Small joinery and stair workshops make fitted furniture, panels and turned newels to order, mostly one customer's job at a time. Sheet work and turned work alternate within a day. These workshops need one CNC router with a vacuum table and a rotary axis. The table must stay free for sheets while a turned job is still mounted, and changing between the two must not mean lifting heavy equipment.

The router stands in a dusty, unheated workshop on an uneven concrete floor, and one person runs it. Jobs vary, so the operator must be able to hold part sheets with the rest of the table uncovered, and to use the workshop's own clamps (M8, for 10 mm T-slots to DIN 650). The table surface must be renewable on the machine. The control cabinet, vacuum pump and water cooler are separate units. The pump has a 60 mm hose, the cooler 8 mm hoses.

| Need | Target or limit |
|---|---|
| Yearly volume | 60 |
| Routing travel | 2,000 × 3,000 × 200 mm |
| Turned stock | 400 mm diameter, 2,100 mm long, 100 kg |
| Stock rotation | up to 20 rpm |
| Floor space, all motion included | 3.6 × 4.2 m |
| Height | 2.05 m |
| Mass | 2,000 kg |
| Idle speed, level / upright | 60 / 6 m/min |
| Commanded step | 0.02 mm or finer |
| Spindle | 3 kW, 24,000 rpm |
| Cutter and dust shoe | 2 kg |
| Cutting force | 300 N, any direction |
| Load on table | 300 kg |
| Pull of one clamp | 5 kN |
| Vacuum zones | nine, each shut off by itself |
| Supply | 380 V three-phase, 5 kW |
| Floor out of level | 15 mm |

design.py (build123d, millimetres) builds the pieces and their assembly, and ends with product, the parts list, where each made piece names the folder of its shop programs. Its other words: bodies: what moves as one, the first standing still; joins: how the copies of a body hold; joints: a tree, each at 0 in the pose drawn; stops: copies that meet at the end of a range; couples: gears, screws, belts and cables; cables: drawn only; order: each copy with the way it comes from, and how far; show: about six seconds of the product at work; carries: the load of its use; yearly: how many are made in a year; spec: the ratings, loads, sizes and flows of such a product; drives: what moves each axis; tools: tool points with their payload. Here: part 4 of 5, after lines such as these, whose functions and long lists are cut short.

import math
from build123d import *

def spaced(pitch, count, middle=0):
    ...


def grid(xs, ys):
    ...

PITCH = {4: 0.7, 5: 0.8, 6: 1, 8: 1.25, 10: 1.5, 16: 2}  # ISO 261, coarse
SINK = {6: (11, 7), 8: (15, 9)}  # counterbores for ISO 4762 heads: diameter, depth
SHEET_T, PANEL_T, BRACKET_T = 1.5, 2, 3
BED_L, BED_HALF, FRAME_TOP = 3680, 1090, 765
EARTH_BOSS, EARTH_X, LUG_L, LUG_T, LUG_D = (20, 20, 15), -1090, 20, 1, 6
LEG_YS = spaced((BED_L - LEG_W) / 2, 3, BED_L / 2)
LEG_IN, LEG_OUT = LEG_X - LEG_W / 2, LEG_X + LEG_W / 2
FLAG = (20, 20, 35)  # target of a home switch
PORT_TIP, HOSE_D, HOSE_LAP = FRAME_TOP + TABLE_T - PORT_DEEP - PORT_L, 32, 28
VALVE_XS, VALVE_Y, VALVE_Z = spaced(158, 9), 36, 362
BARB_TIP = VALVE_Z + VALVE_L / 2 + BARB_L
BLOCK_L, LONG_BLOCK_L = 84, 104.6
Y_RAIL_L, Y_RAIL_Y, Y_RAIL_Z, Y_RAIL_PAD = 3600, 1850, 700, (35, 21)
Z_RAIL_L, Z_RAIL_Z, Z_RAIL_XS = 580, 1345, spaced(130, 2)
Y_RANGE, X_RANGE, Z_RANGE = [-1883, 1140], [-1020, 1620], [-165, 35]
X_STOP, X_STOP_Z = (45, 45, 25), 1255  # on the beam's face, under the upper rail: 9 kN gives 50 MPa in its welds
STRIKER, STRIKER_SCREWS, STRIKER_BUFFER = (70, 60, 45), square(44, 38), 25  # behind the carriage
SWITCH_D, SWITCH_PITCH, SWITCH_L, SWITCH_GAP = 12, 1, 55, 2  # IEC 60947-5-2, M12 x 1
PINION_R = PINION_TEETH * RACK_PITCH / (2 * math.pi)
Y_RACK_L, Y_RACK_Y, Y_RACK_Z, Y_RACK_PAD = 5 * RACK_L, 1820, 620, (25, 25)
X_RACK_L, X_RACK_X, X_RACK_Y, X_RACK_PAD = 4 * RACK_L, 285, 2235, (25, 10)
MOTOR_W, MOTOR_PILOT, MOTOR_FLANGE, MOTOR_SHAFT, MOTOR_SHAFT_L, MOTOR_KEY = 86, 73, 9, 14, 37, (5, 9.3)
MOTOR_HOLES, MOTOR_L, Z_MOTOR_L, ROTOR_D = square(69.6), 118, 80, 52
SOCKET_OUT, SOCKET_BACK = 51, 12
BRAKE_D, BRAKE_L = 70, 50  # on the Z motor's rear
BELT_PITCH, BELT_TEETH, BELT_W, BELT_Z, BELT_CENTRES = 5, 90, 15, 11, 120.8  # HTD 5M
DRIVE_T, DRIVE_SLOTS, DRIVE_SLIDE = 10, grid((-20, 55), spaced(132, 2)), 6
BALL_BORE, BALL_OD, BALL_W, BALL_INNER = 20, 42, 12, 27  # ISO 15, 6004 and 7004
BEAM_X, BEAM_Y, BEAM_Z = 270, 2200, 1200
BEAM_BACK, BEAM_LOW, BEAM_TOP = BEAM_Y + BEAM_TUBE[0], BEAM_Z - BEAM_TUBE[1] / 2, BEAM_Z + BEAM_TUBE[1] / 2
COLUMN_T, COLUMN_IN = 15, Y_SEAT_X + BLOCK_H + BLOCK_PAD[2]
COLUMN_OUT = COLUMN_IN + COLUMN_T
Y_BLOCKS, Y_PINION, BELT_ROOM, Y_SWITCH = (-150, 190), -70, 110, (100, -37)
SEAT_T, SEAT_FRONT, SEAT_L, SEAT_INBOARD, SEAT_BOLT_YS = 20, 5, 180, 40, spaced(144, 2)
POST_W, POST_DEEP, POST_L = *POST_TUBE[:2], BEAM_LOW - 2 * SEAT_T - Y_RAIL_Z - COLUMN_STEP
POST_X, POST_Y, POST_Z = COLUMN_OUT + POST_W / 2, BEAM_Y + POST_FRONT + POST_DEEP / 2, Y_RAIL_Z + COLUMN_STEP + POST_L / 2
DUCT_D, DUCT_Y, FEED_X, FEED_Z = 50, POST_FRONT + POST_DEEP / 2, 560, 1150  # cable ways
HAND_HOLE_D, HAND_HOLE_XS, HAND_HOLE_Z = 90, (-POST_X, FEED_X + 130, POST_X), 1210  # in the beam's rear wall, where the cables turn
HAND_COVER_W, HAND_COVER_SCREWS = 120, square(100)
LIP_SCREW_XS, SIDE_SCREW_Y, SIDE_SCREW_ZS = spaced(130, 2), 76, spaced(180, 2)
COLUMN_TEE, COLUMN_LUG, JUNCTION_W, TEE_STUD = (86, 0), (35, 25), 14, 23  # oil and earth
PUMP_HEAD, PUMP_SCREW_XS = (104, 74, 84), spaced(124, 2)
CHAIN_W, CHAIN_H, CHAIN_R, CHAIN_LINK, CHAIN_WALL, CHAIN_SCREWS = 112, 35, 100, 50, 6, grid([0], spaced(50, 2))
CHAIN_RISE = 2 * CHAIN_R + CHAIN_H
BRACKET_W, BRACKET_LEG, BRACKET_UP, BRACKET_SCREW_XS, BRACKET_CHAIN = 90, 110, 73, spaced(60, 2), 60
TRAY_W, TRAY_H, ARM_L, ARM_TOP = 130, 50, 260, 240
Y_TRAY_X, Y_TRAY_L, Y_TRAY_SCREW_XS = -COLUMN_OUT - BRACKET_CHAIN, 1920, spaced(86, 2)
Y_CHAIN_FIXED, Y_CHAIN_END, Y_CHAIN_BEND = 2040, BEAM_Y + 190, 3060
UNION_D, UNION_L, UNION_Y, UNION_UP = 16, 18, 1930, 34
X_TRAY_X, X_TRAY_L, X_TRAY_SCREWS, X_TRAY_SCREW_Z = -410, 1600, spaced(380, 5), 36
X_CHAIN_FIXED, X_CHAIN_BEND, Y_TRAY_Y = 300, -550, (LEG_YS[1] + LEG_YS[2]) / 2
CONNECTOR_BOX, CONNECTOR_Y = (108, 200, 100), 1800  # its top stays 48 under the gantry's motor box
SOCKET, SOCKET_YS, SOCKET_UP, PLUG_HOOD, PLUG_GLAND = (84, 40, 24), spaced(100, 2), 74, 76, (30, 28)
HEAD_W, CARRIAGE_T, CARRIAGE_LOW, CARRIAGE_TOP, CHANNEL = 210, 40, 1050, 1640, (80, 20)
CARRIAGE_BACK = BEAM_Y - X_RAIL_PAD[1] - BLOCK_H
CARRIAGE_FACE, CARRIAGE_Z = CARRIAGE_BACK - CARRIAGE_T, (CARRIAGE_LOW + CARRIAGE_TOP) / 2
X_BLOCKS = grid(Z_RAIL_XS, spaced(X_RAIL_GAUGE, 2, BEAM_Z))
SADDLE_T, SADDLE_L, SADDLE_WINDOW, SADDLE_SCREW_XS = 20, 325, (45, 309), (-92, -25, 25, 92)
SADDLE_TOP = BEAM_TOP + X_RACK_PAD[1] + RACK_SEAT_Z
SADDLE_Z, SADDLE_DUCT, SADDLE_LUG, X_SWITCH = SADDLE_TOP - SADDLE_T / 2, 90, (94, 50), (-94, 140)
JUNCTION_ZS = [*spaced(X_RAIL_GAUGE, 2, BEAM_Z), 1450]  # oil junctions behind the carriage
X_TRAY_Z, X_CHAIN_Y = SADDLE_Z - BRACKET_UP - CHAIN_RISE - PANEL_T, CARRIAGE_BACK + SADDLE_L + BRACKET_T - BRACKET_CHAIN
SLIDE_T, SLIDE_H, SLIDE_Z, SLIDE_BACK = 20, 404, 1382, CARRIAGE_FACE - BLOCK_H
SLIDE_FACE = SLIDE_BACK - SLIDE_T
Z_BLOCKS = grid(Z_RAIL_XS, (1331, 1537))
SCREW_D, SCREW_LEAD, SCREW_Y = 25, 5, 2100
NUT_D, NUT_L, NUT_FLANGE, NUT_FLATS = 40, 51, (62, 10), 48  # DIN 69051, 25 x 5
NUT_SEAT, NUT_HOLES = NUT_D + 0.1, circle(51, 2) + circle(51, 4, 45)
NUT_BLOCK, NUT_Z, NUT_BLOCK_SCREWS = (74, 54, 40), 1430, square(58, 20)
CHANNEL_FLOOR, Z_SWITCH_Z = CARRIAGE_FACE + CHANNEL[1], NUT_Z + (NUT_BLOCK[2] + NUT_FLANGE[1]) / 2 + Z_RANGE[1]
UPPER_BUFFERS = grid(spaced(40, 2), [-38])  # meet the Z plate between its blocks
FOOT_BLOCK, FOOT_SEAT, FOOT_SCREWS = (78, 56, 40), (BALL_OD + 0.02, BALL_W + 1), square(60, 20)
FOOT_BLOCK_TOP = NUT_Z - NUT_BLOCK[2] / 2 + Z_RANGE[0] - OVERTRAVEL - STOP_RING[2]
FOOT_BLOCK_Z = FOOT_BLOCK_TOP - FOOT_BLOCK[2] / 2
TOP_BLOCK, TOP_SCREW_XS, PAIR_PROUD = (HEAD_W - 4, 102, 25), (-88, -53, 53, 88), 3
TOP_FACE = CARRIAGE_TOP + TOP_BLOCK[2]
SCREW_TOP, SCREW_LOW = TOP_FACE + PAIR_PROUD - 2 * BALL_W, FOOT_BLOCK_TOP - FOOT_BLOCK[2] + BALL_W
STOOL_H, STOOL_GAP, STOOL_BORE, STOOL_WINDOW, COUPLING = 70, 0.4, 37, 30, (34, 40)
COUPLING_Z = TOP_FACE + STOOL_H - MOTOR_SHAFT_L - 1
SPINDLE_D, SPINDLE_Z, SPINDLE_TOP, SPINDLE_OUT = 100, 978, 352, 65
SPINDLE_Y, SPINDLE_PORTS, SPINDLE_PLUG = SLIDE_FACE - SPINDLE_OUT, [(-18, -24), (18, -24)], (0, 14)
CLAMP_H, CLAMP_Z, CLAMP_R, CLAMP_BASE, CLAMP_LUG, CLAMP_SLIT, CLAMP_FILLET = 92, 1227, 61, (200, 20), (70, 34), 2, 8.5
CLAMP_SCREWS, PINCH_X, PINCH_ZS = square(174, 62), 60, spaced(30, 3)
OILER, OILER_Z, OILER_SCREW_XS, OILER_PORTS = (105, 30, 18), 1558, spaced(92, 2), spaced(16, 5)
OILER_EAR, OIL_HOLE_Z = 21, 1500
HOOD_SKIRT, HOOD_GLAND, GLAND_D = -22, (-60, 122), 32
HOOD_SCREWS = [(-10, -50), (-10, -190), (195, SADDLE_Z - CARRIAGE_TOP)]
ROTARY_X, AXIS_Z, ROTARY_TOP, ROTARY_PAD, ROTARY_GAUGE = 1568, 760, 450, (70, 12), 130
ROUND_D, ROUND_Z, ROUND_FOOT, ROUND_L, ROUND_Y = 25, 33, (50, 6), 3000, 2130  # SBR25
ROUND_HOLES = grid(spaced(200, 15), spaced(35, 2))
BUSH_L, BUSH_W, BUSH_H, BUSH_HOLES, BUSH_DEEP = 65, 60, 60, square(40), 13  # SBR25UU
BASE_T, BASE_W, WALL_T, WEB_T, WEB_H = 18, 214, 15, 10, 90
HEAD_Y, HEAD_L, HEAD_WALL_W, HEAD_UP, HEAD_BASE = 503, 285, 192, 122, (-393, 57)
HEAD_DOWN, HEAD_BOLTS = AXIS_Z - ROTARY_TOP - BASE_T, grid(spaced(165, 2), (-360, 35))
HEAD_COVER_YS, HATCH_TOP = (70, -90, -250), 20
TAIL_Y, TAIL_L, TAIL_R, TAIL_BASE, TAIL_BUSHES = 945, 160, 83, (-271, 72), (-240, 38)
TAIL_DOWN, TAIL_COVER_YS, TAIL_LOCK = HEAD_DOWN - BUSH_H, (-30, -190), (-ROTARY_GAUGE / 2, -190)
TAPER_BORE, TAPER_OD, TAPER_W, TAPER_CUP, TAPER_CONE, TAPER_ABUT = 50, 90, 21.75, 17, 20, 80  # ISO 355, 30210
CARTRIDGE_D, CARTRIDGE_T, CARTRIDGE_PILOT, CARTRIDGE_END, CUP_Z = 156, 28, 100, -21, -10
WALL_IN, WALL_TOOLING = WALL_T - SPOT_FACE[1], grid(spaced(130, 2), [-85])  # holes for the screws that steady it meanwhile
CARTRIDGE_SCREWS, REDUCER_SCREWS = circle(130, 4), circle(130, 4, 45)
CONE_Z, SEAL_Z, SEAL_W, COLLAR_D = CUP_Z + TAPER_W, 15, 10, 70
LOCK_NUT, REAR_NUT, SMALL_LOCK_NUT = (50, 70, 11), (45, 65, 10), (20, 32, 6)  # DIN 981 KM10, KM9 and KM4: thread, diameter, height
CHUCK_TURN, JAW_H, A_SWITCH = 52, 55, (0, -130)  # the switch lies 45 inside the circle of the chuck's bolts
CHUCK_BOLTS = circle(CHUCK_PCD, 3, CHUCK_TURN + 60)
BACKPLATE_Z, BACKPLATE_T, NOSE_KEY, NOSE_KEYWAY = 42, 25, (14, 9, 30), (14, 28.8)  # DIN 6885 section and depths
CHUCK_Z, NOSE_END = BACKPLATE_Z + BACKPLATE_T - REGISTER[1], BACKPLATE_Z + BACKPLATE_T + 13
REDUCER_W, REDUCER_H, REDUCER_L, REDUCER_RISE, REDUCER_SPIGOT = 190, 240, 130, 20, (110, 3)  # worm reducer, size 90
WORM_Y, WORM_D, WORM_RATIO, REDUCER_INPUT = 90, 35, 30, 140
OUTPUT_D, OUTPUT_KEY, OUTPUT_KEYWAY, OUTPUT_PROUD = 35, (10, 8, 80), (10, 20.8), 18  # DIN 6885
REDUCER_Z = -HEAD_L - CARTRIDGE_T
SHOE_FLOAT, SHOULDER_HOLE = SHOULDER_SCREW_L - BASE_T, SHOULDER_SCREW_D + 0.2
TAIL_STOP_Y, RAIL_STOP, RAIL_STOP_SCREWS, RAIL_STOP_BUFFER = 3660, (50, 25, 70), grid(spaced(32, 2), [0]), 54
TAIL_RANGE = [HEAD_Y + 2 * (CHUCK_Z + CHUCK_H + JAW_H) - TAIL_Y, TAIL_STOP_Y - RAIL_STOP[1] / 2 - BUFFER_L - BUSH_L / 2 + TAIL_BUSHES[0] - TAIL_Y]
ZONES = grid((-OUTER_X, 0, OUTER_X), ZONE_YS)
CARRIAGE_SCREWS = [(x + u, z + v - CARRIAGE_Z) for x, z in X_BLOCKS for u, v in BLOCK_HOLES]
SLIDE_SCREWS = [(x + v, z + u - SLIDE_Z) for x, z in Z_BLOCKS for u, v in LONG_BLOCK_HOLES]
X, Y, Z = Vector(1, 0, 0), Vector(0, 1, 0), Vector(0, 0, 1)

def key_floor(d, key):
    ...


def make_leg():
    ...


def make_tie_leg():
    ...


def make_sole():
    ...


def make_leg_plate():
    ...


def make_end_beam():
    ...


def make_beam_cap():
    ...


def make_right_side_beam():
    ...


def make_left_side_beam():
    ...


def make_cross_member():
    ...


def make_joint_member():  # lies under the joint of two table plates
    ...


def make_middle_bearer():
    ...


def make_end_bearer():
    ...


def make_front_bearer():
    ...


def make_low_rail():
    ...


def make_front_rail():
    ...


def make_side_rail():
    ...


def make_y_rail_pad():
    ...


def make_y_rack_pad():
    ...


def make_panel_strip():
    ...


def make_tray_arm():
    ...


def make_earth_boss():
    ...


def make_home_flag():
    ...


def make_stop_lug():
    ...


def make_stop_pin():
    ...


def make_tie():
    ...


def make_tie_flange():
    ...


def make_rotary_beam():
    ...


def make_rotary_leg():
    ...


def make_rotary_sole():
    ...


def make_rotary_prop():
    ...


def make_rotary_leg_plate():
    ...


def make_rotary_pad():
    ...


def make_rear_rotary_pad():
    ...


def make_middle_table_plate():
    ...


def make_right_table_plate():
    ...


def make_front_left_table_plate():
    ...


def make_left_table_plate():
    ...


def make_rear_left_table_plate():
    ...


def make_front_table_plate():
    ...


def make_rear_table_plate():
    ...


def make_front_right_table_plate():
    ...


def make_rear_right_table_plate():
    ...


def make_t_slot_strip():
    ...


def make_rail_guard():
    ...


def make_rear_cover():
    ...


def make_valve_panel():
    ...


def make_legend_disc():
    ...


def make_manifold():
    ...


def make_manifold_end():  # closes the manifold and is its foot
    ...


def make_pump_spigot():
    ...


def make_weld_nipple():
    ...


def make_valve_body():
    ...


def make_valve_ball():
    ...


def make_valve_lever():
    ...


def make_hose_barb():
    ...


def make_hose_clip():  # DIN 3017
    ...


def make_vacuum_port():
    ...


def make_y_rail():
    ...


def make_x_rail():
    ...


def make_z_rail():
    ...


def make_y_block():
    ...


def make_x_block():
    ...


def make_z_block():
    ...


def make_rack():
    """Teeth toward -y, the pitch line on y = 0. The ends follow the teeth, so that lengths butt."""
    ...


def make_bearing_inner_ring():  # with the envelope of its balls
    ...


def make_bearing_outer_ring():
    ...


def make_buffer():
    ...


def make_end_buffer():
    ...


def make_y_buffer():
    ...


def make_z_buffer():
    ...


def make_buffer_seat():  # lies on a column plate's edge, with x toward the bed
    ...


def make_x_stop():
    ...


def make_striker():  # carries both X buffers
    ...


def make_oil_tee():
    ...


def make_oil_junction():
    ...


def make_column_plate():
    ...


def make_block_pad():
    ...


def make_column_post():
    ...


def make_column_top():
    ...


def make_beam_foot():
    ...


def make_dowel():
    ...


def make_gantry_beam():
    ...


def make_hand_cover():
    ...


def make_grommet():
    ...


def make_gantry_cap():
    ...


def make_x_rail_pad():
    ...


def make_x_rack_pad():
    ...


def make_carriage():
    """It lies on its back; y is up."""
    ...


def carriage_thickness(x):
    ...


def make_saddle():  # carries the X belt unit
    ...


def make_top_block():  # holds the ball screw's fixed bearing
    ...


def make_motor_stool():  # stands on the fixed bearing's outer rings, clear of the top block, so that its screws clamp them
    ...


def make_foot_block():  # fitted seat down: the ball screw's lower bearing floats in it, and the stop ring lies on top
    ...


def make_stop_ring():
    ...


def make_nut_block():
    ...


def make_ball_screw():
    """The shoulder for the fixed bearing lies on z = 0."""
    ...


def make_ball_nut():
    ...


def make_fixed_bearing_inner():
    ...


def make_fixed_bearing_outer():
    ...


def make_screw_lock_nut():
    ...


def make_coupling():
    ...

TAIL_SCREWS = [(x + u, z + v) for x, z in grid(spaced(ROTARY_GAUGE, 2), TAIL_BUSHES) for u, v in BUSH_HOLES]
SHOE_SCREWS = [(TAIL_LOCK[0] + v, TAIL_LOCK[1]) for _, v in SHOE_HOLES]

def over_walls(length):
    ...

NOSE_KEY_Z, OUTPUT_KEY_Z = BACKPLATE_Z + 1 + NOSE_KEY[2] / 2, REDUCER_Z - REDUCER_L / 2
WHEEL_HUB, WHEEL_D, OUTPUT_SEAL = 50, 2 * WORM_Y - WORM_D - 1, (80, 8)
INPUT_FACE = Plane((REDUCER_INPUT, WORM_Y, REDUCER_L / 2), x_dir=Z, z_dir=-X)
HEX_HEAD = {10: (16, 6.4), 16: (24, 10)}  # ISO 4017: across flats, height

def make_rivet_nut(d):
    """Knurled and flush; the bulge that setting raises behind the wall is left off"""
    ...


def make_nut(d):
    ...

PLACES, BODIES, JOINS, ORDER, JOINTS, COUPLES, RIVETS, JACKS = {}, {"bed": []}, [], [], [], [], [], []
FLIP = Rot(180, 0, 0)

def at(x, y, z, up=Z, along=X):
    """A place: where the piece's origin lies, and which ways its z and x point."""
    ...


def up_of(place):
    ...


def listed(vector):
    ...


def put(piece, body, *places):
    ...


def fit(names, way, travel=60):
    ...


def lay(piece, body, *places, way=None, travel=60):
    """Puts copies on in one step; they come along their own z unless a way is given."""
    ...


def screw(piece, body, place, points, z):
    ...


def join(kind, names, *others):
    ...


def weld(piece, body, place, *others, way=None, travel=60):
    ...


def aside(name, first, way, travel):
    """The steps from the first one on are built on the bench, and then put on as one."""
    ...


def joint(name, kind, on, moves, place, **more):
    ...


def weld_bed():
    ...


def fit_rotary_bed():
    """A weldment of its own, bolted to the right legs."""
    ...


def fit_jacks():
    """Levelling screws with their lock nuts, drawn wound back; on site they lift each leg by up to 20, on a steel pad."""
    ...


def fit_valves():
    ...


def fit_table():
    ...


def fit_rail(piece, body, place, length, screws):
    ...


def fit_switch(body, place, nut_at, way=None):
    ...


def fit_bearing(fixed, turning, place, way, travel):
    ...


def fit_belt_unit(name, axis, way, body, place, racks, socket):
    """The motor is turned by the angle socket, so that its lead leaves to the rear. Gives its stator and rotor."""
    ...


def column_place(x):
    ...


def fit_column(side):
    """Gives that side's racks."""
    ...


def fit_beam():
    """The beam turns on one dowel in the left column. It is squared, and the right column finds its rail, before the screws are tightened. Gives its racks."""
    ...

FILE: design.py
def fit_head():
    """Gives the stator and rotor of the Z motor."""
    carriage, axis = at(0, CARRIAGE_BACK, CARRIAGE_Z, -Y), Pos(0, SCREW_Y)
    first = len(ORDER)
    lay("Carriage", "carriage", carriage)
    lay("Oil junction", "carriage", *[at(0, CARRIAGE_BACK, z, Y) for z in JUNCTION_ZS])
    striker = at(0, CARRIAGE_BACK, X_STOP_Z, Y)
    lay("Striker", "carriage", striker)
    screw("Cap screw M8x25", "carriage", striker * FLIP, STRIKER_SCREWS, carriage_thickness(0) - SINK[8][1])
    for side in (-1, 1):
        lay("End buffer", "carriage", striker * at(side * STRIKER[0] / 2, 0, STRIKER_BUFFER, X * side, Y), travel=20)
    aside("carriage", first, -Y, 60)
    screw("Cap screw M6x40", "carriage", carriage, CARRIAGE_SCREWS, CARRIAGE_T - SINK[6][1])
    lay("Saddle", "carriage", Pos(0, CARRIAGE_BACK, SADDLE_TOP - SADDLE_T), way=Y)
    for x in SADDLE_SCREW_XS:
        screw(f"Cap screw M8x{carriage_thickness(x) + 5}", "carriage", carriage, [(x, SADDLE_Z - CARRIAGE_Z)], carriage_thickness(x) - SINK[8][1])
    for x in Z_RAIL_XS:
        fit_rail("Z rail", "carriage", at(x, CARRIAGE_FACE, Z_RAIL_Z, -Y, Z), Z_RAIL_L, "Cap screw M6x25")
    for x, z in Z_BLOCKS:
        lay("Z block", "slide", at(x, CARRIAGE_FACE, z, -Y, Z), way=Z, travel=CARRIAGE_TOP + BLOCK_L - z)
    foot = lay("Foot block", "carriage", at(0, SCREW_Y, FOOT_BLOCK_TOP, -Z, -X), way=-Y)
    screw("Cap screw M6x60", "carriage", at(0, CHANNEL_FLOOR, FOOT_BLOCK_Z, -Y), FOOT_SCREWS, FOOT_BLOCK[1] - SINK[6][1])
    join("glue", lay("Stop ring", "carriage", axis * Pos(0, 0, FOOT_BLOCK_TOP)), foot)  # only ever pressed on to it
    first, nut = len(ORDER), axis * Pos(0, 0, NUT_Z + NUT_BLOCK[2] / 2)
    shaft = put("Ball screw", "z screw", axis * Pos(0, 0, SCREW_TOP))
    unit = fit(shaft + put("Ball nut", "slide", nut), Z)
    lay("Nut block", "slide", axis * Pos(0, 0, NUT_Z), way=-Z, travel=420)
    screw("Cap screw M6x22", "slide", nut, NUT_HOLES, NUT_FLANGE[1])
    aside("ball screw", first, Z, 620)
    _, inner = fit_bearing("carriage", "z screw", axis * Pos(0, 0, SCREW_LOW - BALL_W), -Z, 30)
    join("press", [inner], shaft)
    top = lay("Top block", "carriage", axis * Pos(0, 0, CARRIAGE_TOP), travel=80)
    lay("Z buffer", "carriage", *[axis * Pos(x, y, CARRIAGE_TOP) * FLIP for x, y in UPPER_BUFFERS], travel=15)
    screw("Cap screw M8x40", "carriage", Pos(0, CARRIAGE_BACK - CARRIAGE_T / 2), grid(TOP_SCREW_XS, [0]), TOP_FACE)
    pair = axis * Pos(0, 0, SCREW_TOP)
    fit(join("press", put("Fixed bearing outer", "carriage", pair), top) + join("press", put("Fixed bearing inner", "z screw", pair), shaft), Z, 70)
    lay("Screw lock nut", "z screw", pair * Pos(0, 0, 2 * BALL_W))
    coupling = lay("Coupling", "z screw", axis * Pos(0, 0, COUPLING_Z))
    lay("Motor stool", "carriage", axis * Pos(0, 0, TOP_FACE), travel=80)
    mount = axis * Pos(0, 0, TOP_FACE + STOOL_H) * FLIP
    stepper = fit(put("Z stepper stator", "carriage", mount) + put("Z stepper rotor", "z screw", mount), Z)
    join("clamp", coupling, shaft, stepper[1:])
    screw("Cap screw M6x90", "carriage", mount * FLIP, MOTOR_HOLES, MOTOR_FLANGE)
    fit_switch("carriage", Z_SWITCH_PLACE, CARRIAGE_BACK - Z_SWITCH_PLACE.position.Y)
    fit_switch("carriage", X_SWITCH_PLACE, SADDLE_TOP - X_SWITCH_PLACE.position.Z)
    plate = at(0, SLIDE_BACK, SLIDE_Z, -Y)
    lay("Z plate", "slide", plate)
    screw("Cap screw M6x20", "slide", plate, SLIDE_SCREWS, SLIDE_T - SINK[6][1])
    screw("Cap screw M6x25", "slide", at(0, SLIDE_BACK, NUT_Z, -Y), NUT_BLOCK_SCREWS, SLIDE_T - SINK[6][1])
    clamp = lay("Spindle clamp", "slide", Pos(0, SPINDLE_Y, CLAMP_Z), way=-Y)
    screw("Cap screw M8x35", "slide", at(0, SLIDE_FACE, CLAMP_Z, -Y), CLAMP_SCREWS, CLAMP_BASE[1])
    spindle = Pos(0, SPINDLE_Y, SPINDLE_Z)
    fit(join("clamp", put("Spindle stator", "slide", spindle), clamp) + put("Spindle rotor", "spindle", spindle), Z, 320)
    screw("Cap screw M6x50", "slide", at(PINCH_X, SPINDLE_Y, CLAMP_Z, -Y), grid([0], PINCH_ZS), CLAMP_LUG[1])
    lay("Collet nut", "spindle", spindle, way=-Z, travel=30)
    oiler = at(0, SLIDE_FACE, OILER_Z, -Y)
    lay("Oil distributor", "slide", oiler)
    screw("Button screw M5x10", "slide", oiler, grid(OILER_SCREW_XS, [-OILER_EAR]), 2)
    joint("z screw", "hinge", "carriage", "z screw", pair)
    joint("spindle", "hinge", "slide", "spindle", spindle * FLIP)
    COUPLES.append({"follows": "z screw", "drive": "Z", "ratio": -360 / SCREW_LEAD, "between": unit, "unit": True})
    return stepper


def fit_stock(name, body, place, length, down, pieces):
    """Welds a stock's walls and web on its base; gives the places of its two cartridges."""
    first, walls = len(ORDER), [place, place * Pos(0, 0, -length) * Rot(0, 180, 0)]
    base = lay(f"{name} base", body, place * at(0, -down - BASE_T, 0, Y, -X))
    web = weld(f"{name} web", body, place * Pos(0, WEB_H / 2 - down, -length / 2), base, way=Z)
    for piece, wall in zip(pieces, walls):
        weld(piece, body, wall, base, web)
    aside(f"{name.lower()} weldment", first, Z, 60)
    return walls


def fit_chuck_shaft(name, body, turning, walls):
    place, out = walls[0], up_of(walls[0])
    cartridges = [lay("Bearing cartridge", body, wall) for wall in walls]
    for wall, cartridge in zip(walls, cartridges):
        screw("Cap screw M8x30", body, wall, CARTRIDGE_SCREWS, CARTRIDGE_T - SINK[8][1])
        join("press", lay("Taper cup", body, wall * Pos(0, 0, CUP_Z)), cartridge)
        join("press", lay("Inner seal", body, wall * Pos(0, 0, CARTRIDGE_END + OUTPUT_SEAL[1]) * FLIP, travel=20), cartridge)
    first = len(ORDER)
    shaft = lay(f"{name} shaft", turning, place)
    join("press", lay("Taper cone", turning, place * Pos(0, 0, CUP_Z), way=-out, travel=500), shaft)
    aside(f"{name.lower()} shaft", first, out, 520)
    lay("Taper cone", turning, walls[1] * Pos(0, 0, CUP_Z), travel=200)
    lay("Rear lock nut", turning, walls[1] * Pos(0, 0, CONE_Z + REAR_NUT[2]) * FLIP, way=-out, travel=200)  # its broad face on the cone
    join("press", lay("Shaft seal", body, place * Pos(0, 0, SEAL_Z), travel=80), cartridges[0])
    lay("Nose key", turning, place * Pos(key_floor(TAPER_BORE, NOSE_KEY), 0, NOSE_KEY_Z), way=Plane(place).x_dir, travel=15)
    first = len(ORDER)
    lay("Backplate", turning, place * Pos(0, 0, BACKPLATE_Z))
    if body == "bed":
        screw("Hex bolt M16x20", turning, place * Pos(*A_SWITCH, BACKPLATE_Z) * FLIP, [(0, 0)], 0)
    lay("Chuck", turning, place * Pos(0, 0, CHUCK_Z), travel=30)
    screw("Cap screw M16x40", turning, place * Pos(0, 0, BACKPLATE_Z) * FLIP, [(x, -y) for x, y in CHUCK_BOLTS], 0)
    aside(f"{name.lower()} chuck", first, out, 60)
    lay("Lock nut", turning, place * Pos(0, 0, BACKPLATE_Z + BACKPLATE_T), travel=170)
    return cartridges

def fit_headstock():
    """Gives the stator and rotor of its motor."""
    walls = fit_stock("Headstock", "bed", HEAD_PLACE, HEAD_L, HEAD_DOWN, ["Chuck wall", "Reducer wall"])
    base = Pos(ROTARY_X, HEAD_Y, ROTARY_TOP + BASE_T)  # set in line with the tailstock on a test bar
    lay("Washer M10", "bed", *[base * Pos(x, y) for x, y in HEAD_BOLTS], travel=20)
    screw("Cap screw M10x30", "bed", base, HEAD_BOLTS, 2)
    fit_switch("bed", A_SWITCH_PLACE, A_SWITCH_Z + WALL_IN)
    fit_chuck_shaft("Headstock", "bed", "chuck", walls)
    lay("Output key", "chuck", HEAD_PLACE * Pos(key_floor(OUTPUT_D, OUTPUT_KEY), 0, OUTPUT_KEY_Z), way=-X, travel=15)
    mount = REDUCER_PLACE * INPUT_FACE.location
    gears = put("Worm", "a motor", mount) + put("Worm wheel", "chuck", REDUCER_PLACE * Rot(0, 0, 180))
    case = put("Reducer case", "bed", REDUCER_PLACE)
    fit(case + gears, -Y, 180)
    join("press", lay("Reducer seal", "bed", REDUCER_PLACE * Pos(0, 0, REDUCER_L + REDUCER_SPIGOT[1] - OUTPUT_SEAL[1] - 1)), case)
    screw("Cap screw M10x55", "bed", walls[1] * FLIP, REDUCER_SCREWS, WALL_IN)
    stepper = fit(put("Stepper stator", "bed", mount) + put("Stepper rotor", "a motor", mount), X)
    screw("Cap screw M6x20", "bed", mount * FLIP, MOTOR_HOLES, MOTOR_FLANGE)
    lay("Headstock hatch", "bed", HEAD_PLACE * Pos(0, 0, -HEAD_L / 2), way=X)
    fit_stock_cover("Headstock", "bed", HEAD_PLACE, HEAD_L, HEAD_WALL_W / 2, HEAD_COVER_YS)
    joint("A", "hinge", "bed", "chuck", HEAD_PLACE)
    joint("a motor", "hinge", "bed", "a motor", mount)
    COUPLES.append({"follows": "a motor", "drive": "A", "ratio": WORM_RATIO, "between": gears, "unit": True})
    return stepper


def fit_stock_cover(name, body, place, length, half, cover_ys):
    middle = place * Pos(0, 0, -length / 2)
    lay(f"{name} cover", body, middle, way=Z, travel=420)
    for side in (-1, 1):
        screw("Button screw M5x10", body, middle * Rot(0, 90 * side, 0), grid(spaced(over_walls(length) - WALL_T, 2), cover_ys), half + PANEL_T)


def fit_tailstock():
    """Gives the buffers that end its travel."""
    rails = [at(x, ROUND_Y, ROTARY_TOP, Z, Y) for x in spaced(ROTARY_GAUGE, 2, ROTARY_X)]
    for rail in rails:
        shaft = lay("Round rail", "bed", rail)
        screw("Cap screw M6x16", "bed", rail, ROUND_HOLES, ROUND_FOOT[1])
    first = len(ORDER)
    lay("Ball bush", "tailstock", *[rail * Pos(TAIL_Y - z - ROUND_Y, 0) for rail in rails for z in TAIL_BUSHES])
    shoe = rails[1] * Pos(TAIL_Y - TAIL_LOCK[1] - ROUND_Y, 0)
    lay("Lock shoe", "tailstock", shoe)
    walls = fit_stock("Tailstock", "tailstock", TAIL_PLACE, TAIL_L, TAIL_DOWN, ["Tailstock wall"] * 2)
    base = at(ROTARY_X, TAIL_Y, ROTARY_TOP + BUSH_H, Z, -X)
    screw("Cap screw M6x30", "tailstock", base, TAIL_SCREWS, BASE_T)
    lay("Shoulder screw", "tailstock", *[base * Pos(x, y, -SHOE_FLOAT) for x, y in SHOE_SCREWS], travel=40)
    cartridges = fit_chuck_shaft("Tailstock", "tailstock", "tail chuck", walls)
    join("press", lay("Sealing cap", "tailstock", walls[1] * Pos(0, 0, CARTRIDGE_T - REDUCER_SPIGOT[1])), cartridges[1])
    fit_stock_cover("Tailstock", "tailstock", TAIL_PLACE, TAIL_L, TAIL_R, TAIL_COVER_YS)
    aside("tailstock", first, Y, BED_L - TAIL_Y + 100)
    lock = base * Pos(*TAIL_LOCK, ROUND_Z + ROUND_D / 2 - BUSH_H) * Rot(0, 0, -90)
    lever = lay("Clamping lever", "tail lock", lock)
    joint("tailstock", "slide", "bed", "tailstock", TAIL_PLACE * FLIP, range=TAIL_RANGE, after={"tail lock": 90}, holds_by=lever + shaft)
    joint("tail chuck", "hinge", "tailstock", "tail chuck", TAIL_PLACE * FLIP)
    joint("tail lock", "screw", "tailstock", "tail lock", lock, range=[0, 90], pitch=PITCH[10])  # a quarter turn frees it; it can be unscrewed further
    stops = [Pos(ROTARY_X + x, TAIL_STOP_Y, ROTARY_TOP) for x in spaced(ROTARY_GAUGE, 2)]
    lay("Rail stop", "bed", *stops)
    for stop in stops:
        screw("Cap screw M8x80", "bed", stop, RAIL_STOP_SCREWS, RAIL_STOP[2])
    return lay("Buffer", "bed", *[stop * at(0, -RAIL_STOP[1] / 2, RAIL_STOP_BUFFER, -Y) for stop in stops], travel=15)


def fit_chain(piece, body, moving, place, bracket):
    """The chain lies in its tray; its bracket is screwed to the link that it feeds."""
    runs = put(f"{piece} lower run", body, place) + put(f"{piece} upper run", moving, place)
    out = Y if moving == "carriage" else -X
    ORDER.append({"put": runs, "path": [listed(Z * TRAY_H), listed(out * 200)]})
    screw("Button screw M5x10", body, place * FLIP, CHAIN_SCREWS, PANEL_T)
    lay("Chain bracket", moving, bracket, way=out, travel=130)
    screw("Button screw M5x10", moving, bracket * Pos(0, BRACKET_CHAIN), CHAIN_SCREWS, BRACKET_T)


def fit_services():
    tray = at(Y_TRAY_X, Y_TRAY_Y, ARM_TOP, Z, Y)
    lay("Y tray", "bed", tray)
    for union in UNION_PLACES.values():
        lay("Water union", "bed", union, travel=30)
        lay("Union nut", "bed", union * Pos(0, 0, -PANEL_T) * FLIP, travel=25)
    for body, lug in LUG_PLACES.items():  # each on a spot that is masked from the coat
        lay("Earth lug", body, lug, travel=20)
        screw("Button screw M5x10", body, lug, [(0, 0)], LUG_T)
    box = Pos(Y_TRAY_X, LEG_YS[1], ARM_TOP + PANEL_T)
    plugs = [at(Y_TRAY_X - CONNECTOR_BOX[0] / 2 - SOCKET[2], CONNECTOR_Y + y, box.position.Z + SOCKET_UP, -X, -Y) for y in SOCKET_YS]
    fit(put("Connector box", "bed", box * Pos(0, CONNECTOR_Y - LEG_YS[1])) + put("Cabinet plug", "bed", *plugs), Z)
    screw("Button screw M5x20", "bed", box, grid(Y_TRAY_SCREW_XS, [0]), 6)
    screw("Button screw M5x16", "bed", Pos(Y_TRAY_X, LEG_YS[2], ARM_TOP), grid(Y_TRAY_SCREW_XS, [0]), PANEL_T)
    bracket = at(-COLUMN_OUT, Y_CHAIN_END, ARM_TOP + PANEL_T + CHAIN_RISE, Z, Y)
    fit_chain("Y chain", "bed", "gantry", Y_CHAIN_PLACE, bracket)
    screw("Button screw M6x12", "gantry", bracket * at(0, BRACKET_T, BRACKET_UP, Y), grid(BRACKET_SCREW_XS, [0]), 0)
    lay("X tray", "gantry", Pos(X_TRAY_X, BEAM_BACK + TRAY_W / 2, X_TRAY_Z), way=Y)
    screw("Button screw M5x10", "gantry", at(X_TRAY_X, BEAM_BACK, X_TRAY_Z + X_TRAY_SCREW_Z, Y), grid(X_TRAY_SCREWS, [0]), PANEL_T)
    bracket = at(0, X_CHAIN_Y + BRACKET_CHAIN, SADDLE_Z - BRACKET_UP, Z, -X)
    fit_chain("X chain", "gantry", "carriage", X_CHAIN_PLACE, bracket)
    screw("Button screw M6x12", "carriage", bracket * at(0, 0, BRACKET_UP, -Y), grid(BRACKET_SCREW_XS, [0]), 0)
    for switch in Y_SWITCH_PLACES.values():
        fit_switch("gantry", switch, COLUMN_OUT - abs(switch.position.X))
    pump = at(-POST_X, POST_Y + POST_DEEP / 2, POST_Z, Y, -X)
    lay("Oil pump", "gantry", pump)
    screw("Button screw M5x10", "gantry", pump, grid(PUMP_SCREW_XS, [0]), 3)


def fit_covers():
    for x in HAND_HOLE_XS:
        hand_hole = at(x, BEAM_BACK, HAND_HOLE_Z, Y)
        lay("Hand cover", "gantry", hand_hole)
        screw("Button screw M5x10", "gantry", hand_hole, HAND_COVER_SCREWS, PANEL_T)
    for side in (-1, 1):
        first, out, outside = len(ORDER), X * side, POST_X + POST_W / 2
        plate = lay("Cover side", "gantry", column_place(side * (outside + SHEET_T / 2) - SHEET_T / 2))
        front = weld("Column cover", "gantry", Pos(side * POST_X, BEAM_Y, Y_RAIL_Z), plate, way=-out)
        weld("Motor box", "gantry", Pos(side * POST_X, BEAM_Y, Y_RAIL_Z), plate, way=-out)
        weld("Cover cheek", "gantry", column_place(side * (COLUMN_OUT - SHEET_T / 2) - SHEET_T / 2), front, way=-out)
        aside(f"{'left' if side < 0 else 'right'} cover", first, out, 200)
        moves = (out * 6, Z * -14, out * 127, Y * -420)  # it comes from the front, and its cheek dips under the beam's screws
        ORDER[-1] = {"put": ORDER[-1]["put"], "path": [listed(move) for move in moves]}
        screw("Button screw M5x10", "gantry", at(side * outside, BEAM_Y + SIDE_SCREW_Y, POST_Z, out, Z), grid(SIDE_SCREW_ZS, [0]), SHEET_T)
        screw("Button screw M5x10", "gantry", at(side * POST_X, BEAM_Y + SEAT_FRONT, BEAM_LOW - 1.5 * SEAT_T, -Y), grid(LIP_SCREW_XS, [0]), SHEET_T)
    first = len(ORDER)
    hood = lay("Hood", "carriage", Pos(0, CARRIAGE_BACK, CARRIAGE_TOP))
    for side, piece in ((-1, "Left hood side"), (1, "Right hood side")):
        weld(piece, "carriage", at(side * (HEAD_W + SHEET_T) / 2 - SHEET_T / 2, CARRIAGE_BACK, CARRIAGE_TOP, X, Y), hood, way=X * side)
    lay("Conduit gland", "carriage", GLAND_PLACE)
    lay("Gland nut", "carriage", GLAND_PLACE * Pos(0, 0, -SHEET_T) * FLIP, travel=20)
    aside("hood", first, Z, 510)
    for side in (-1, 1):
        screw("Button screw M5x10", "carriage", at(side * HEAD_W / 2, CARRIAGE_BACK, CARRIAGE_TOP, X * side, Y),
              [(y, side * z) for y, z in HOOD_SCREWS], SHEET_T)


HEAD_PLACE, TAIL_PLACE = at(ROTARY_X, HEAD_Y, AXIS_Z, Y, -X), at(ROTARY_X, TAIL_Y, AXIS_Z, -Y)
REDUCER_PLACE = at(ROTARY_X, HEAD_Y + REDUCER_Z, AXIS_Z, -Y)
Y_CHAIN_PLACE, X_CHAIN_PLACE = at(Y_TRAY_X, Y_CHAIN_FIXED, ARM_TOP + PANEL_T, Z, Y), at(X_CHAIN_FIXED, X_CHAIN_Y, X_TRAY_Z + PANEL_T, Z, -X)
GLAND_PLACE = at(-HEAD_W / 2 - SHEET_T, CARRIAGE_BACK + HOOD_GLAND[0], CARRIAGE_TOP + HOOD_GLAND[1], -X, Y)
UNION_PLACES = {side: at(Y_TRAY_X + side * TRAY_W / 2, UNION_Y, ARM_TOP + UNION_UP, X * side, Y) for side in (-1, 1)}
LUG_PLACES = {"bed": at(EARTH_X, LEG_YS[1], ARM_TOP + EARTH_BOSS[2], Z, -X),
              "gantry": at(-COLUMN_OUT, BEAM_Y + COLUMN_LUG[0], Y_RAIL_Z + COLUMN_LUG[1], -X, Y),
              "carriage": at(SADDLE_LUG[0], CARRIAGE_BACK + SADDLE_LUG[1], SADDLE_TOP, Z, Y)}
# Each home switch's target passes it sideways: a flag at each end of the bed (Y) and of the beam (X), the ball nut's flange (Z),
# and the head of the one bolt in the backplate (A). Each Y motor homes on its own switch, which squares the gantry
Y_SWITCH_PLACES = {side: at(side * (BED_HALF + FLAG[2] + SWITCH_GAP), BEAM_Y + Y_SWITCH[0], Y_RAIL_Z + Y_SWITCH[1], X * side, Y) for side in (-1, 1)}
X_SWITCH_PLACE = at(X_SWITCH[0], CARRIAGE_BACK + X_SWITCH[1], BEAM_TOP + FLAG[0] + SWITCH_GAP, Z, Y)
Z_SWITCH_PLACE = at(0, SCREW_Y + NUT_FLATS / 2 + SWITCH_GAP, Z_SWITCH_Z, Y)
A_SWITCH_Z = BACKPLATE_Z - HEX_HEAD[16][1] - SWITCH_GAP
A_SWITCH_PLACE = HEAD_PLACE * Pos(*A_SWITCH, A_SWITCH_Z) * FLIP

joint("Y", "slide", "bed", "gantry", at(0, BEAM_Y, Y_RAIL_Z, Y), range=Y_RANGE)
joint("X", "slide", "gantry", "carriage", at(0, CARRIAGE_BACK, BEAM_Z, X, Y), range=X_RANGE)
joint("Z", "slide", "carriage", "slide", Pos(0, SLIDE_BACK, SLIDE_Z), range=Z_RANGE)
weld_bed()
fit_rotary_bed()
fit_jacks()
fit_valves()
LEFT_RACKS, RIGHT_RACKS = fit_column(-1), fit_column(1)
fit_table()
BEAM_RACKS = fit_beam()
Z_MOTOR = fit_head()
LEFT_MOTOR = fit_belt_unit("left", "Y", Y, "gantry", at(-COLUMN_OUT, BEAM_Y + Y_PINION, Y_RACK_Z - PINION_R, X, -Z), LEFT_RACKS, 180)
RIGHT_MOTOR = fit_belt_unit("right", "Y", Y, "gantry", at(COLUMN_OUT, BEAM_Y + Y_PINION, Y_RACK_Z - PINION_R, -X, -Z), RIGHT_RACKS, 0)
X_MOTOR = fit_belt_unit("x", "X", X, "carriage", at(0, X_RACK_Y + PINION_R, SADDLE_TOP, -Z, Y), BEAM_RACKS, 90)
A_MOTOR = fit_headstock()
TAIL_BUFFERS = fit_tailstock()
fit_services()
fit_covers()

# ---------------------------------------------------------------- cables and hoses
def on(body, *points):
    return [(body, Vector(p)) for p in points]


def bent(d, corners):
    """Points and headings along straight runs through the corners, with bends of a little over three diameters."""
    through = [(*corners[0], corners[1][1] - corners[0][1])]
    for (_, a), (body, b), (_, c) in zip(corners, corners[1:], corners[2:]):
        before, after = (b - a).normalized(), (c - b).normalized()
        reach = max(3.4 * d * math.tan(math.radians(before.get_angle(after)) / 2), 1.5 * d)
        through += [(body, b - before * reach, before), (body, b + after * reach, after)]
    return through + [(*corners[-1], corners[-1][1] - corners[-2][1])]


def hanging(points, first, last):
    """Points and headings along a free curve."""
    ways = [first, *((b - a).normalized() + (c - b).normalized() for (_, a), (_, b), (_, c) in zip(points, points[1:], points[2:])), last]
    return [(*point, way) for point, way in zip(points, ways)]


def cable(d, finish, *runs):
    return {"d": d, "finish": finish, "through": [[body, listed(point), listed(way.normalized())] for run in runs for body, point, way in run]}


def chain_loop(place, fixed, moving, bend, lane):
    """The half turn in an energy chain; the cables lie side by side, each in its lane."""
    plane, turns = Plane(place), zip((fixed, fixed, moving, moving), (0, 60, 120, 180))
    middle = plane.from_local_coords((bend, lane, CHAIN_RISE / 2))
    across = Axis((0, 0, 0), -plane.y_dir)
    return [(body, middle - Z.rotate(across, turn) * CHAIN_R, plane.x_dir.rotate(across, turn)) for body, turn in turns]


def to_gantry(d, lane, *corners):
    """From the connector box through the Y chain, up behind the left column's cover, and on through the corners."""
    x, low = Y_TRAY_X - lane, ARM_TOP + PANEL_T + CHAIN_H / 2
    high = low + 2 * CHAIN_R
    rise = on("gantry", (x, Y_CHAIN_END, high), (x, RISER_Y, high), (x, RISER_Y, RISER_TOP), *corners)
    return [("bed", Vector(x, CONNECTOR_Y + CONNECTOR_BOX[1] / 2, low), Y),
            *chain_loop(Y_CHAIN_PLACE, "bed", "gantry", Y_CHAIN_BEND - Y_CHAIN_FIXED, lane), *bent(d, rise)]


def in_beam(spot, x):
    """Corners up the left post and along the inside of the beam to x; a spot is the cable's place in the round bundle."""
    u, y = spot[0], BEAM_Y + DUCT_Y + spot[1]
    return [(u - POST_X, y, POST_Z), (u - POST_X, y, FEED_Z - u), (x, y, FEED_Z - u)]


def x_chain_entry(lane):
    return [(X_CHAIN_FIXED + x, X_CHAIN_Y - lane, X_TRAY_Z + PANEL_T + CHAIN_H / 2) for x in (110, 0)]


def into_hood(d, lane, z, *corners):
    """Through the X chain, up through the saddle to the height z, and on through the corners."""
    y, high = X_CHAIN_Y - lane, SADDLE_Z - BRACKET_UP - CHAIN_H / 2
    rise = on("carriage", (0, y, high), (HOOD_RISER_X, y, high), (HOOD_RISER_X, y, z), *corners)
    return chain_loop(X_CHAIN_PLACE, "gantry", "carriage", X_CHAIN_FIXED - X_CHAIN_BEND, lane) + bent(d, rise)


def to_head(d, lane, spot, z, *corners, x_lane=None):
    """The cable keeps its lane in the X chain unless another is given."""
    x, x_lane = FEED_X - spot[1], lane if x_lane is None else x_lane
    return to_gantry(d, lane, *in_beam(spot, x), (x, X_CHAIN_Y - x_lane, FEED_Z - spot[0]), *x_chain_entry(x_lane)) + into_hood(d, x_lane, z, *corners)


def to_gland(shift):
    return [GLAND_PLACE.position + shift + offset for offset in (Vector(52, 130, -20), Vector(52, 0, 0), Vector(5, 0, 0))]


def conduit(shift=(0, 0, 0)):
    loop = on("carriage", GLAND_PLACE.position - X * 20, (-228, 2150, 1708), (-282, 2072, 1618)) + on("slide", (-222, 1984, 1558), (-62, 1972, 1526))
    return hanging([(body, point + Vector(shift)) for body, point in loop], -X, CONDUIT_END)


def from_union(d, lane):
    """A water hose from its union in the tray's wall, over the cables, to the chain."""
    end, x = (UNION_PLACES[-1 if lane > 0 else 1] * Pos(0, 0, -UNION_L)).position, Y_TRAY_X - lane
    turn = bent(d, on("bed", end, (x, UNION_Y, end.Z), (x, Y_CHAIN_FIXED, end.Z)))[:-1]
    return [*turn, ("bed", Vector(x, Y_CHAIN_FIXED, ARM_TOP + PANEL_T + CHAIN_H / 2), Y)]


def to_spindle(d, finish, lane, spot, shift, port):
    start, *run = to_head(d, lane, spot, CARRIAGE_TOP, *to_gland(Vector(shift)))
    end = ("slide", Vector(port[0], SPINDLE_Y + port[1], SPINDLE_Z + SPINDLE_TOP + 30), -Z)
    return cable(d, finish, from_union(d, lane) if port in SPINDLE_PORTS else [start], run, conduit(shift), [end])


def lug_end(body, beyond=0):
    return (LUG_PLACES[body] * Pos(LUG_L + beyond, 0, LUG_D / 2)).position


def plug_of(place):
    return (place * Pos(0, 0, SWITCH_L)).position


def under_bed(lane):
    """From the front tie to the connector box."""
    x, y, z = Y_TRAY_X + lane, CONNECTOR_Y - CONNECTOR_BOX[1] / 2, ARM_TOP + 25
    return [(LEG_OUT + 70, 208 + lane, 345), (LEG_IN - 60, 330 + lane, 290), (-LEG_IN, y - 480 + lane, z), (x, y - 160, z), (x, y, z)]


def oil_tube(body, *corners):
    return cable(4, "white plastic", bent(4, on(body, *corners)))


def slide_oil(x, end):
    """From an outlet of the distributor through the Z plate to a block or the ball nut."""
    front, back = SLIDE_FACE - OILER[2] / 2, SLIDE_BACK + 11
    return oil_tube("slide", (x, front, OILER_Z - OILER[1] / 2 - 10), (x, front, OIL_HOLE_Z), (x, back, OIL_HOLE_Z), (end[0], back, end[1]))


def from_pump(outlet, drop):
    """Corners from an outlet on the pump's head, over its edge and down beside it."""
    return [(x - POST_X, PUMP_Y - 20, z) for x, z in ((outlet, PUMP_TOP), (outlet, PUMP_TOP + 35), (drop, PUMP_TOP + 35), (drop, Y_RAIL_Z))]


RISER_Y, RISER_TOP, HOOD_RISER_X, CONDUIT_END = BEAM_Y + 120, Y_RAIL_Z + Y_SWITCH[1], 80, Vector(1, 0, -0.45)
Y_SOCKET = Vector(COLUMN_OUT + DRIVE_T + MOTOR_L - SOCKET_BACK, BEAM_Y + Y_PINION + SOCKET_OUT, Y_RACK_Z - PINION_R - BELT_CENTRES)
X_SOCKET = Vector(0, X_RACK_Y + PINION_R + BELT_CENTRES + SOCKET_OUT, SADDLE_TOP + DRIVE_T + MOTOR_L - SOCKET_BACK)
Z_SOCKET = Vector(0, SCREW_Y + SOCKET_OUT, TOP_FACE + STOOL_H + Z_MOTOR_L - SOCKET_BACK)
BRAKE_SOCKET = Z_SOCKET + Z * (SOCKET_BACK + BRAKE_L / 2)
A_SOCKET = (REDUCER_PLACE * INPUT_FACE.location * Pos(0, -SOCKET_OUT, SOCKET_BACK - MOTOR_L)).position
Y_DROPS = {side: [(side * Y_SOCKET.X, Y_SOCKET.Y + y, z) for y, z in ((60, RISER_TOP), (60, Y_SOCKET.Z), (0, Y_SOCKET.Z))] for side in (-1, 1)}
PUMP_Y, OIL_LANE, OIL_SHIFT = POST_Y + POST_DEEP / 2 + 60, 36, (0, -2, -9)
PUMP_TOP, TEE_Y, TEE_INLET, JUNCTION_Y = POST_Z + PUMP_HEAD[1] - 15, BEAM_Y + COLUMN_TEE[0], COLUMN_IN + TEE_STUD, CARRIAGE_BACK + JUNCTION_W / 2
EARTH = "#7fa82a plastic"

# Supply, all from the cabinet by the two plugs on the connector box. The cabinet, which is left out, has the main breaker, a fuse for each rail,
# and the stop button with its timed safety relay (IEC 60204-1, stop category 1): the controller ramps all axes down under power (Y in 0.12 m),
# the inverter brakes the spindle into its resistor (1.4 kJ in 2 s), and after 3 s the contactor of inverter and drivers drops, shorts the Z motor's windings and sets its brake.
#   380 V, 0 to 400 Hz, 9 A, from the inverter: spindle, by a screened 4 x 2.5 mm2 cable with its earth core
#   70 V, 6 A, from five stepper drivers: left Y, right Y, X, Z (4.2 A) and A motors, each by a screened 4 x 1 mm2 cable
#   24 V, 2 A, from the control supply: five home switches to the controller's inputs (3 x 0.34 mm2); oil pump and Z brake, each from a relay output (2 x 0.5 mm2)
#   Earth: 6 mm2 from the box to a lug on the bed, on the gantry and on the carriage; the slide by the spindle's earth core and the clamp's bare bore
# Cooling water runs from a union in the Y tray's wall to the spindle, and back to a second one. All lines are tied to both ends of each chain.
CABLES = [
    to_spindle(11, "black rubber", 0, (0, 0), (0, 6, 0), SPINDLE_PLUG),
    to_spindle(8, "#e2583c plastic", 10, (-11, 0), (0, -7, -2), SPINDLE_PORTS[0]),
    to_spindle(8, "#e2583c plastic", -10, (11, 0), (0, -3, 6), SPINDLE_PORTS[1]),
    cable(28.5, "black plastic", conduit()),
    cable(7, "black rubber", to_gantry(7, 25.5, *Y_DROPS[-1])),
    cable(7, "black rubber", to_gantry(7, -25.5, *in_beam((8, -11), POST_X), (POST_X, BEAM_Y + DUCT_Y - 11, POST_Z), *Y_DROPS[1])),
    cable(7, "black rubber", to_head(7, -18, (4, 11), X_SOCKET.Z, X_SOCKET + Y * 45, X_SOCKET)),
    cable(7, "black rubber", to_head(7, 18, (-5, -11), CARRIAGE_TOP, Z_SOCKET + Y * 130, Z_SOCKET)),
    cable(4, "black rubber", to_head(4, -46.5, (-2, 16), CARRIAGE_TOP, BRAKE_SOCKET + Y * 130, BRAKE_SOCKET, x_lane=31.5)),
    cable(4, "grey plastic", to_gantry(4, 31.5, plug_of(Y_SWITCH_PLACES[-1]) - X * 25, plug_of(Y_SWITCH_PLACES[-1]))),
    cable(4, "grey plastic", to_gantry(4, 46.5, *in_beam((1, -17), POST_X - 6), (POST_X - 6, BEAM_Y + DUCT_Y - 17, POST_Z),
                                       (POST_X - 6, BEAM_Y + Y_SWITCH[0], RISER_TOP), plug_of(Y_SWITCH_PLACES[1]))),
    cable(4, "grey plastic", to_head(4, -31.5, (-6, 10), 1580, plug_of(X_SWITCH_PLACE) + Z * 160, plug_of(X_SWITCH_PLACE))),
    cable(4, "grey plastic", to_head(4, -36, (-12, 9), 1590, *[plug_of(Z_SWITCH_PLACE) + (0, y, z) for y, z in ((35, 100), (35, 0), (0, 0))])),
    cable(4, "black rubber", to_gantry(4, OIL_LANE, *[(-POST_X - x, PUMP_Y, POST_Z + z) for x, z in ((76, -150), (76, 35), (PUMP_HEAD[0] / 2, 35))])),
    cable(8, "grey rubber", hanging(on("bed", A_SOCKET, (1790, 70, 480), (1690, -12, 250), (1585, -12, 220), (1480, -20, 318),
                                       (1425, 30, 362), (1330, 160, 345),
                                       *under_bed(0)), -Z, Y)),
    cable(4, "black rubber", hanging(on("bed", plug_of(A_SWITCH_PLACE), (1590, 400, 600), (1615, 360, 483), (1640, 350, 474), (1666, 350, 474),
                                        (1690, 345, 468), (1690, 300, 245), (1645, 280, 220), (1440, 250, 220), *under_bed(15)), -Y, Y)),
    cable(5, EARTH, hanging(on("bed", (Y_TRAY_X + CONNECTOR_BOX[0] / 2, LEG_YS[1], ARM_TOP + 62), lug_end("bed")), X, X)),
    cable(5, EARTH, to_gantry(5, -41, (Y_TRAY_X + 41, RISER_Y, lug_end("gantry").Z), lug_end("gantry", 20), lug_end("gantry"))),
    cable(5, EARTH, to_head(5, 41, (13, 9), 1440, lug_end("carriage", 70), lug_end("carriage"))),
    # Oil: from the pump to a tee in each column, and from there to the Y blocks
    oil_tube("gantry", *from_pump(25, 58), (58 - POST_X, TEE_Y, Y_RAIL_Z), (-TEE_INLET, TEE_Y, Y_RAIL_Z)),
    oil_tube("gantry", *from_pump(-25, -66), (-POST_X - 13, TEE_Y, Y_RAIL_Z), *in_beam((-13, COLUMN_TEE[0] - DUCT_Y), POST_X - 13),
             (POST_X - 13, TEE_Y, Y_RAIL_Z), (TEE_INLET, TEE_Y, Y_RAIL_Z)),
    *[oil_tube("gantry", (x, TEE_Y + way * JUNCTION_W / 2, Y_RAIL_Z), (x, BEAM_Y + y - way * BLOCK_L / 2, Y_RAIL_Z))
      for x in spaced(2 * COLUMN_IN - JUNCTION_W, 2) for way, y in zip((-1, 1), Y_BLOCKS)],
    # from the pump along the X tray and through its chain to the junctions behind the carriage, and from there to the X blocks
    cable(4, "white plastic",
          bent(4, on("gantry", (-POST_X, PUMP_Y, PUMP_TOP), (-POST_X, PUMP_Y, X_TRAY_Z - 6), (FEED_X, PUMP_Y, X_TRAY_Z - 6),
                     (FEED_X, X_CHAIN_Y - OIL_LANE, X_TRAY_Z + 26), *x_chain_entry(OIL_LANE))),
          into_hood(4, OIL_LANE, JUNCTION_ZS[2], *[(x, JUNCTION_Y, JUNCTION_ZS[2]) for x in (HOOD_RISER_X, JUNCTION_W / 2)])),
    *[oil_tube("carriage", (0, JUNCTION_Y, low + JUNCTION_W / 2), (0, JUNCTION_Y, high - JUNCTION_W / 2)) for low, high in zip(JUNCTION_ZS, JUNCTION_ZS[1:])],
    *[oil_tube("carriage", (math.copysign(JUNCTION_W / 2, x), JUNCTION_Y, z), (x - math.copysign(BLOCK_L / 2, x), JUNCTION_Y, z)) for x, z in X_BLOCKS],
    # from the top junction through the conduit and in a loop to the distributor, and from there to the Z blocks and the ball nut
    cable(4, "white plastic",
          bent(4, on("carriage", *[(x, JUNCTION_Y, JUNCTION_ZS[2]) for x in (-JUNCTION_W / 2, -54)], *to_gland(Vector(OIL_SHIFT)))), conduit(OIL_SHIFT),
          hanging(on("slide", (-25, 1990, 1455), (-70, 2010, 1402), (-125, 2025, 1470), (-100, 2036, 1545),
                     (-OILER[0] / 2, SLIDE_FACE - OILER[2] / 2, OILER_Z)), -Z, X)),
    *[slide_oil(x, end) for x, end in zip(OILER_PORTS, ((-41, 1525), (-70, 1383), (0, 1460), (70, 1383), (41, 1525)))],
    # Vacuum: one hose from each valve to its zone's port. The operator lays sealing cord in the grooves round the work
    *[cable(HOSE_D, "grey plastic", bent(HOSE_D, on("bed", (x, VALVE_Y, BARB_TIP - HOSE_LAP), (x, VALVE_Y, 555), (u, v, 560), (u, v, PORT_TIP + HOSE_LAP))))
      for x, (u, v) in zip(VALVE_XS, ZONES[:6] + ZONES[:5:-1])],
]


def copies(name, piece):
    return [place * piece for place in PLACES[name]]


if __name__ == "__main__":
    assembly = Compound(children=[
        *copies("Leg plate", make_leg_plate()),  # Leg plate
        *copies("Leg", make_leg()),  # Leg
        *copies("Tie leg", make_tie_leg()),  # Tie leg
        *copies("Sole", make_sole()),  # Sole
        *copies("Front rail", make_front_rail()),  # Front rail
        *copies("Rivet nut M5", make_rivet_nut(5)),  # Rivet nut M5
        *copies("Low rail", make_low_rail()),  # Low rail
        *copies("Side rail", make_side_rail()),  # Side rail
        *copies("End beam", make_end_beam()),  # End beam
        *copies("Rivet nut M6", make_rivet_nut(6)),  # Rivet nut M6
        *copies("Rivet nut M10", make_rivet_nut(10)),  # Rivet nut M10
        *copies("Beam cap", make_beam_cap()),  # Beam cap
        *copies("Stop lug", make_stop_lug()),  # Stop lug
        *copies("Left side beam", make_left_side_beam()),  # Left side beam
        *copies("Y rail pad", make_y_rail_pad()),  # Y rail pad
        *copies("Y rack pad", make_y_rack_pad()),  # Y rack pad
        *copies("Panel strip", make_panel_strip()),  # Panel strip
        *copies("Right side beam", make_right_side_beam()),  # Right side beam
        *copies("Home flag", make_home_flag()),  # Home flag
        *copies("Cross member", make_cross_member()),  # Cross member
        *copies("Joint member", make_joint_member()),  # Joint member
        *copies("Front bearer", make_front_bearer()),  # Front bearer
        *copies("Middle bearer", make_middle_bearer()),  # Middle bearer
        *copies("End bearer", make_end_bearer()),  # End bearer
        *copies("Tray arm", make_tray_arm()),  # Tray arm
        *copies("Earth boss", make_earth_boss()),  # Earth boss
        *copies("Rotary leg plate", make_rotary_leg_plate()),  # Rotary leg plate
        *copies("Rotary leg", make_rotary_leg()),  # Rotary leg
        *copies("Tie", make_tie()),  # Tie
        *copies("Tie flange", make_tie_flange()),  # Tie flange
        *copies("Rotary sole", make_rotary_sole()),  # Rotary sole
        *copies("Rotary prop", make_rotary_prop()),  # Rotary prop
        *copies("Rotary beam", make_rotary_beam()),  # Rotary beam
        *copies("Rotary pad", make_rotary_pad()),  # Rotary pad
        *copies("Rear rotary pad", make_rear_rotary_pad()),  # Rear rotary pad
        *copies("Manifold", make_manifold()),  # Manifold
        *copies("Manifold end", make_manifold_end()),  # Manifold end
        *copies("Pump spigot", make_pump_spigot()),  # Pump spigot
        *copies("Weld nipple", make_weld_nipple()),  # Weld nipple
        *copies("Valve body", make_valve_body()),  # Valve body
        *copies("Valve ball", make_valve_ball()),  # Valve ball
        *copies("Hose barb", make_hose_barb()),  # Hose barb
        *copies("Hose clip", make_hose_clip()),  # Hose clip
        *copies("Valve panel", make_valve_panel()),  # Valve panel
        *copies("Legend disc", make_legend_disc()),  # Legend disc
        *copies("Valve lever", make_valve_lever()),  # Valve lever
        *copies("Nut M6", make_nut(6)),  # Nut M6
        *copies("Nut M16", make_nut(16)),  # Nut M16
        *copies("Y rail", make_y_rail()),  # Y rail
        *copies("Rack", make_rack()),  # Rack
        *copies("Y block", make_y_block()),  # Y block
        *copies("Column plate", make_column_plate()),  # Column plate
        *copies("Column post", make_column_post()),  # Column post
        *copies("Column top", make_column_top()),  # Column top
        *copies("Block pad", make_block_pad()),  # Block pad
        *copies("Oil tee", make_oil_tee()),  # Oil tee
        *copies("Buffer", make_buffer()),  # Buffer
        *copies("Stop pin", make_stop_pin()),  # Stop pin
        *copies("Front left table plate", make_front_left_table_plate()),  # Front left table plate
        *copies("Left table plate", make_left_table_plate()),  # Left table plate
        *copies("Rear left table plate", make_rear_left_table_plate()),  # Rear left table plate
        *copies("Front table plate", make_front_table_plate()),  # Front table plate
        *copies("Rear table plate", make_rear_table_plate()),  # Rear table plate
        *copies("Front right table plate", make_front_right_table_plate()),  # Front right table plate
        *copies("Right table plate", make_right_table_plate()),  # Right table plate
        *copies("Rear right table plate", make_rear_right_table_plate()),  # Rear right table plate
        *copies("Middle table plate", make_middle_table_plate()),  # Middle table plate
        *copies("Vacuum port", make_vacuum_port()),  # Vacuum port
        *copies("T-slot strip", make_t_slot_strip()),  # T-slot strip
        *copies("Rail guard", make_rail_guard()),  # Rail guard
        *copies("Rear cover", make_rear_cover()),  # Rear cover
        *copies("Dowel", make_dowel()),  # Dowel

        *copies("Gantry beam", make_gantry_beam()),  # Gantry beam
        *copies("Gantry cap", make_gantry_cap()),  # Gantry cap
        *copies("Beam foot", make_beam_foot()),  # Beam foot
        *copies("X rail pad", make_x_rail_pad()),  # X rail pad
        *copies("X rack pad", make_x_rack_pad()),  # X rack pad
        *copies("Grommet", make_grommet()),  # Grommet
        *copies("X rail", make_x_rail()),  # X rail
        *copies("X block", make_x_block()),  # X block
        *copies("End buffer", make_end_buffer()),  # End buffer
        *copies("Y buffer", make_y_buffer()),  # Y buffer
        *copies("Z buffer", make_z_buffer()),  # Z buffer
        *copies("Buffer seat", make_buffer_seat()),  # Buffer seat
        *copies("X stop", make_x_stop()),  # X stop
        *copies("Striker", make_striker()),  # Striker
        *copies("Hand cover", make_hand_cover()),  # Hand cover
        *copies("Carriage", make_carriage()),  # Carriage
        *copies("Oil junction", make_oil_junction()),  # Oil junction
        *copies("Saddle", make_saddle()),  # Saddle
        *copies("Z rail", make_z_rail()),  # Z rail
        *copies("Z block", make_z_block()),  # Z block
        *copies("Foot block", make_foot_block()),  # Foot block
        *copies("Stop ring", make_stop_ring()),  # Stop ring
        *copies("Ball screw", make_ball_screw()),  # Ball screw
        *copies("Ball nut", make_ball_nut()),  # Ball nut
        *copies("Nut block", make_nut_block()),  # Nut block
        *copies("Bearing outer ring", make_bearing_outer_ring()),  # Bearing outer ring
        *copies("Bearing inner ring", make_bearing_inner_ring()),  # Bearing inner ring
        *copies("Top block", make_top_block()),  # Top block
        *copies("Fixed bearing outer", make_fixed_bearing_outer()),  # Fixed bearing outer
        *copies("Fixed bearing inner", make_fixed_bearing_inner()),  # Fixed bearing inner
        *copies("Screw lock nut", make_screw_lock_nut()),  # Screw lock nut
        *copies("Coupling", make_coupling()),  # Coupling
        *copies("Motor stool", make_motor_stool()),  # Motor stool
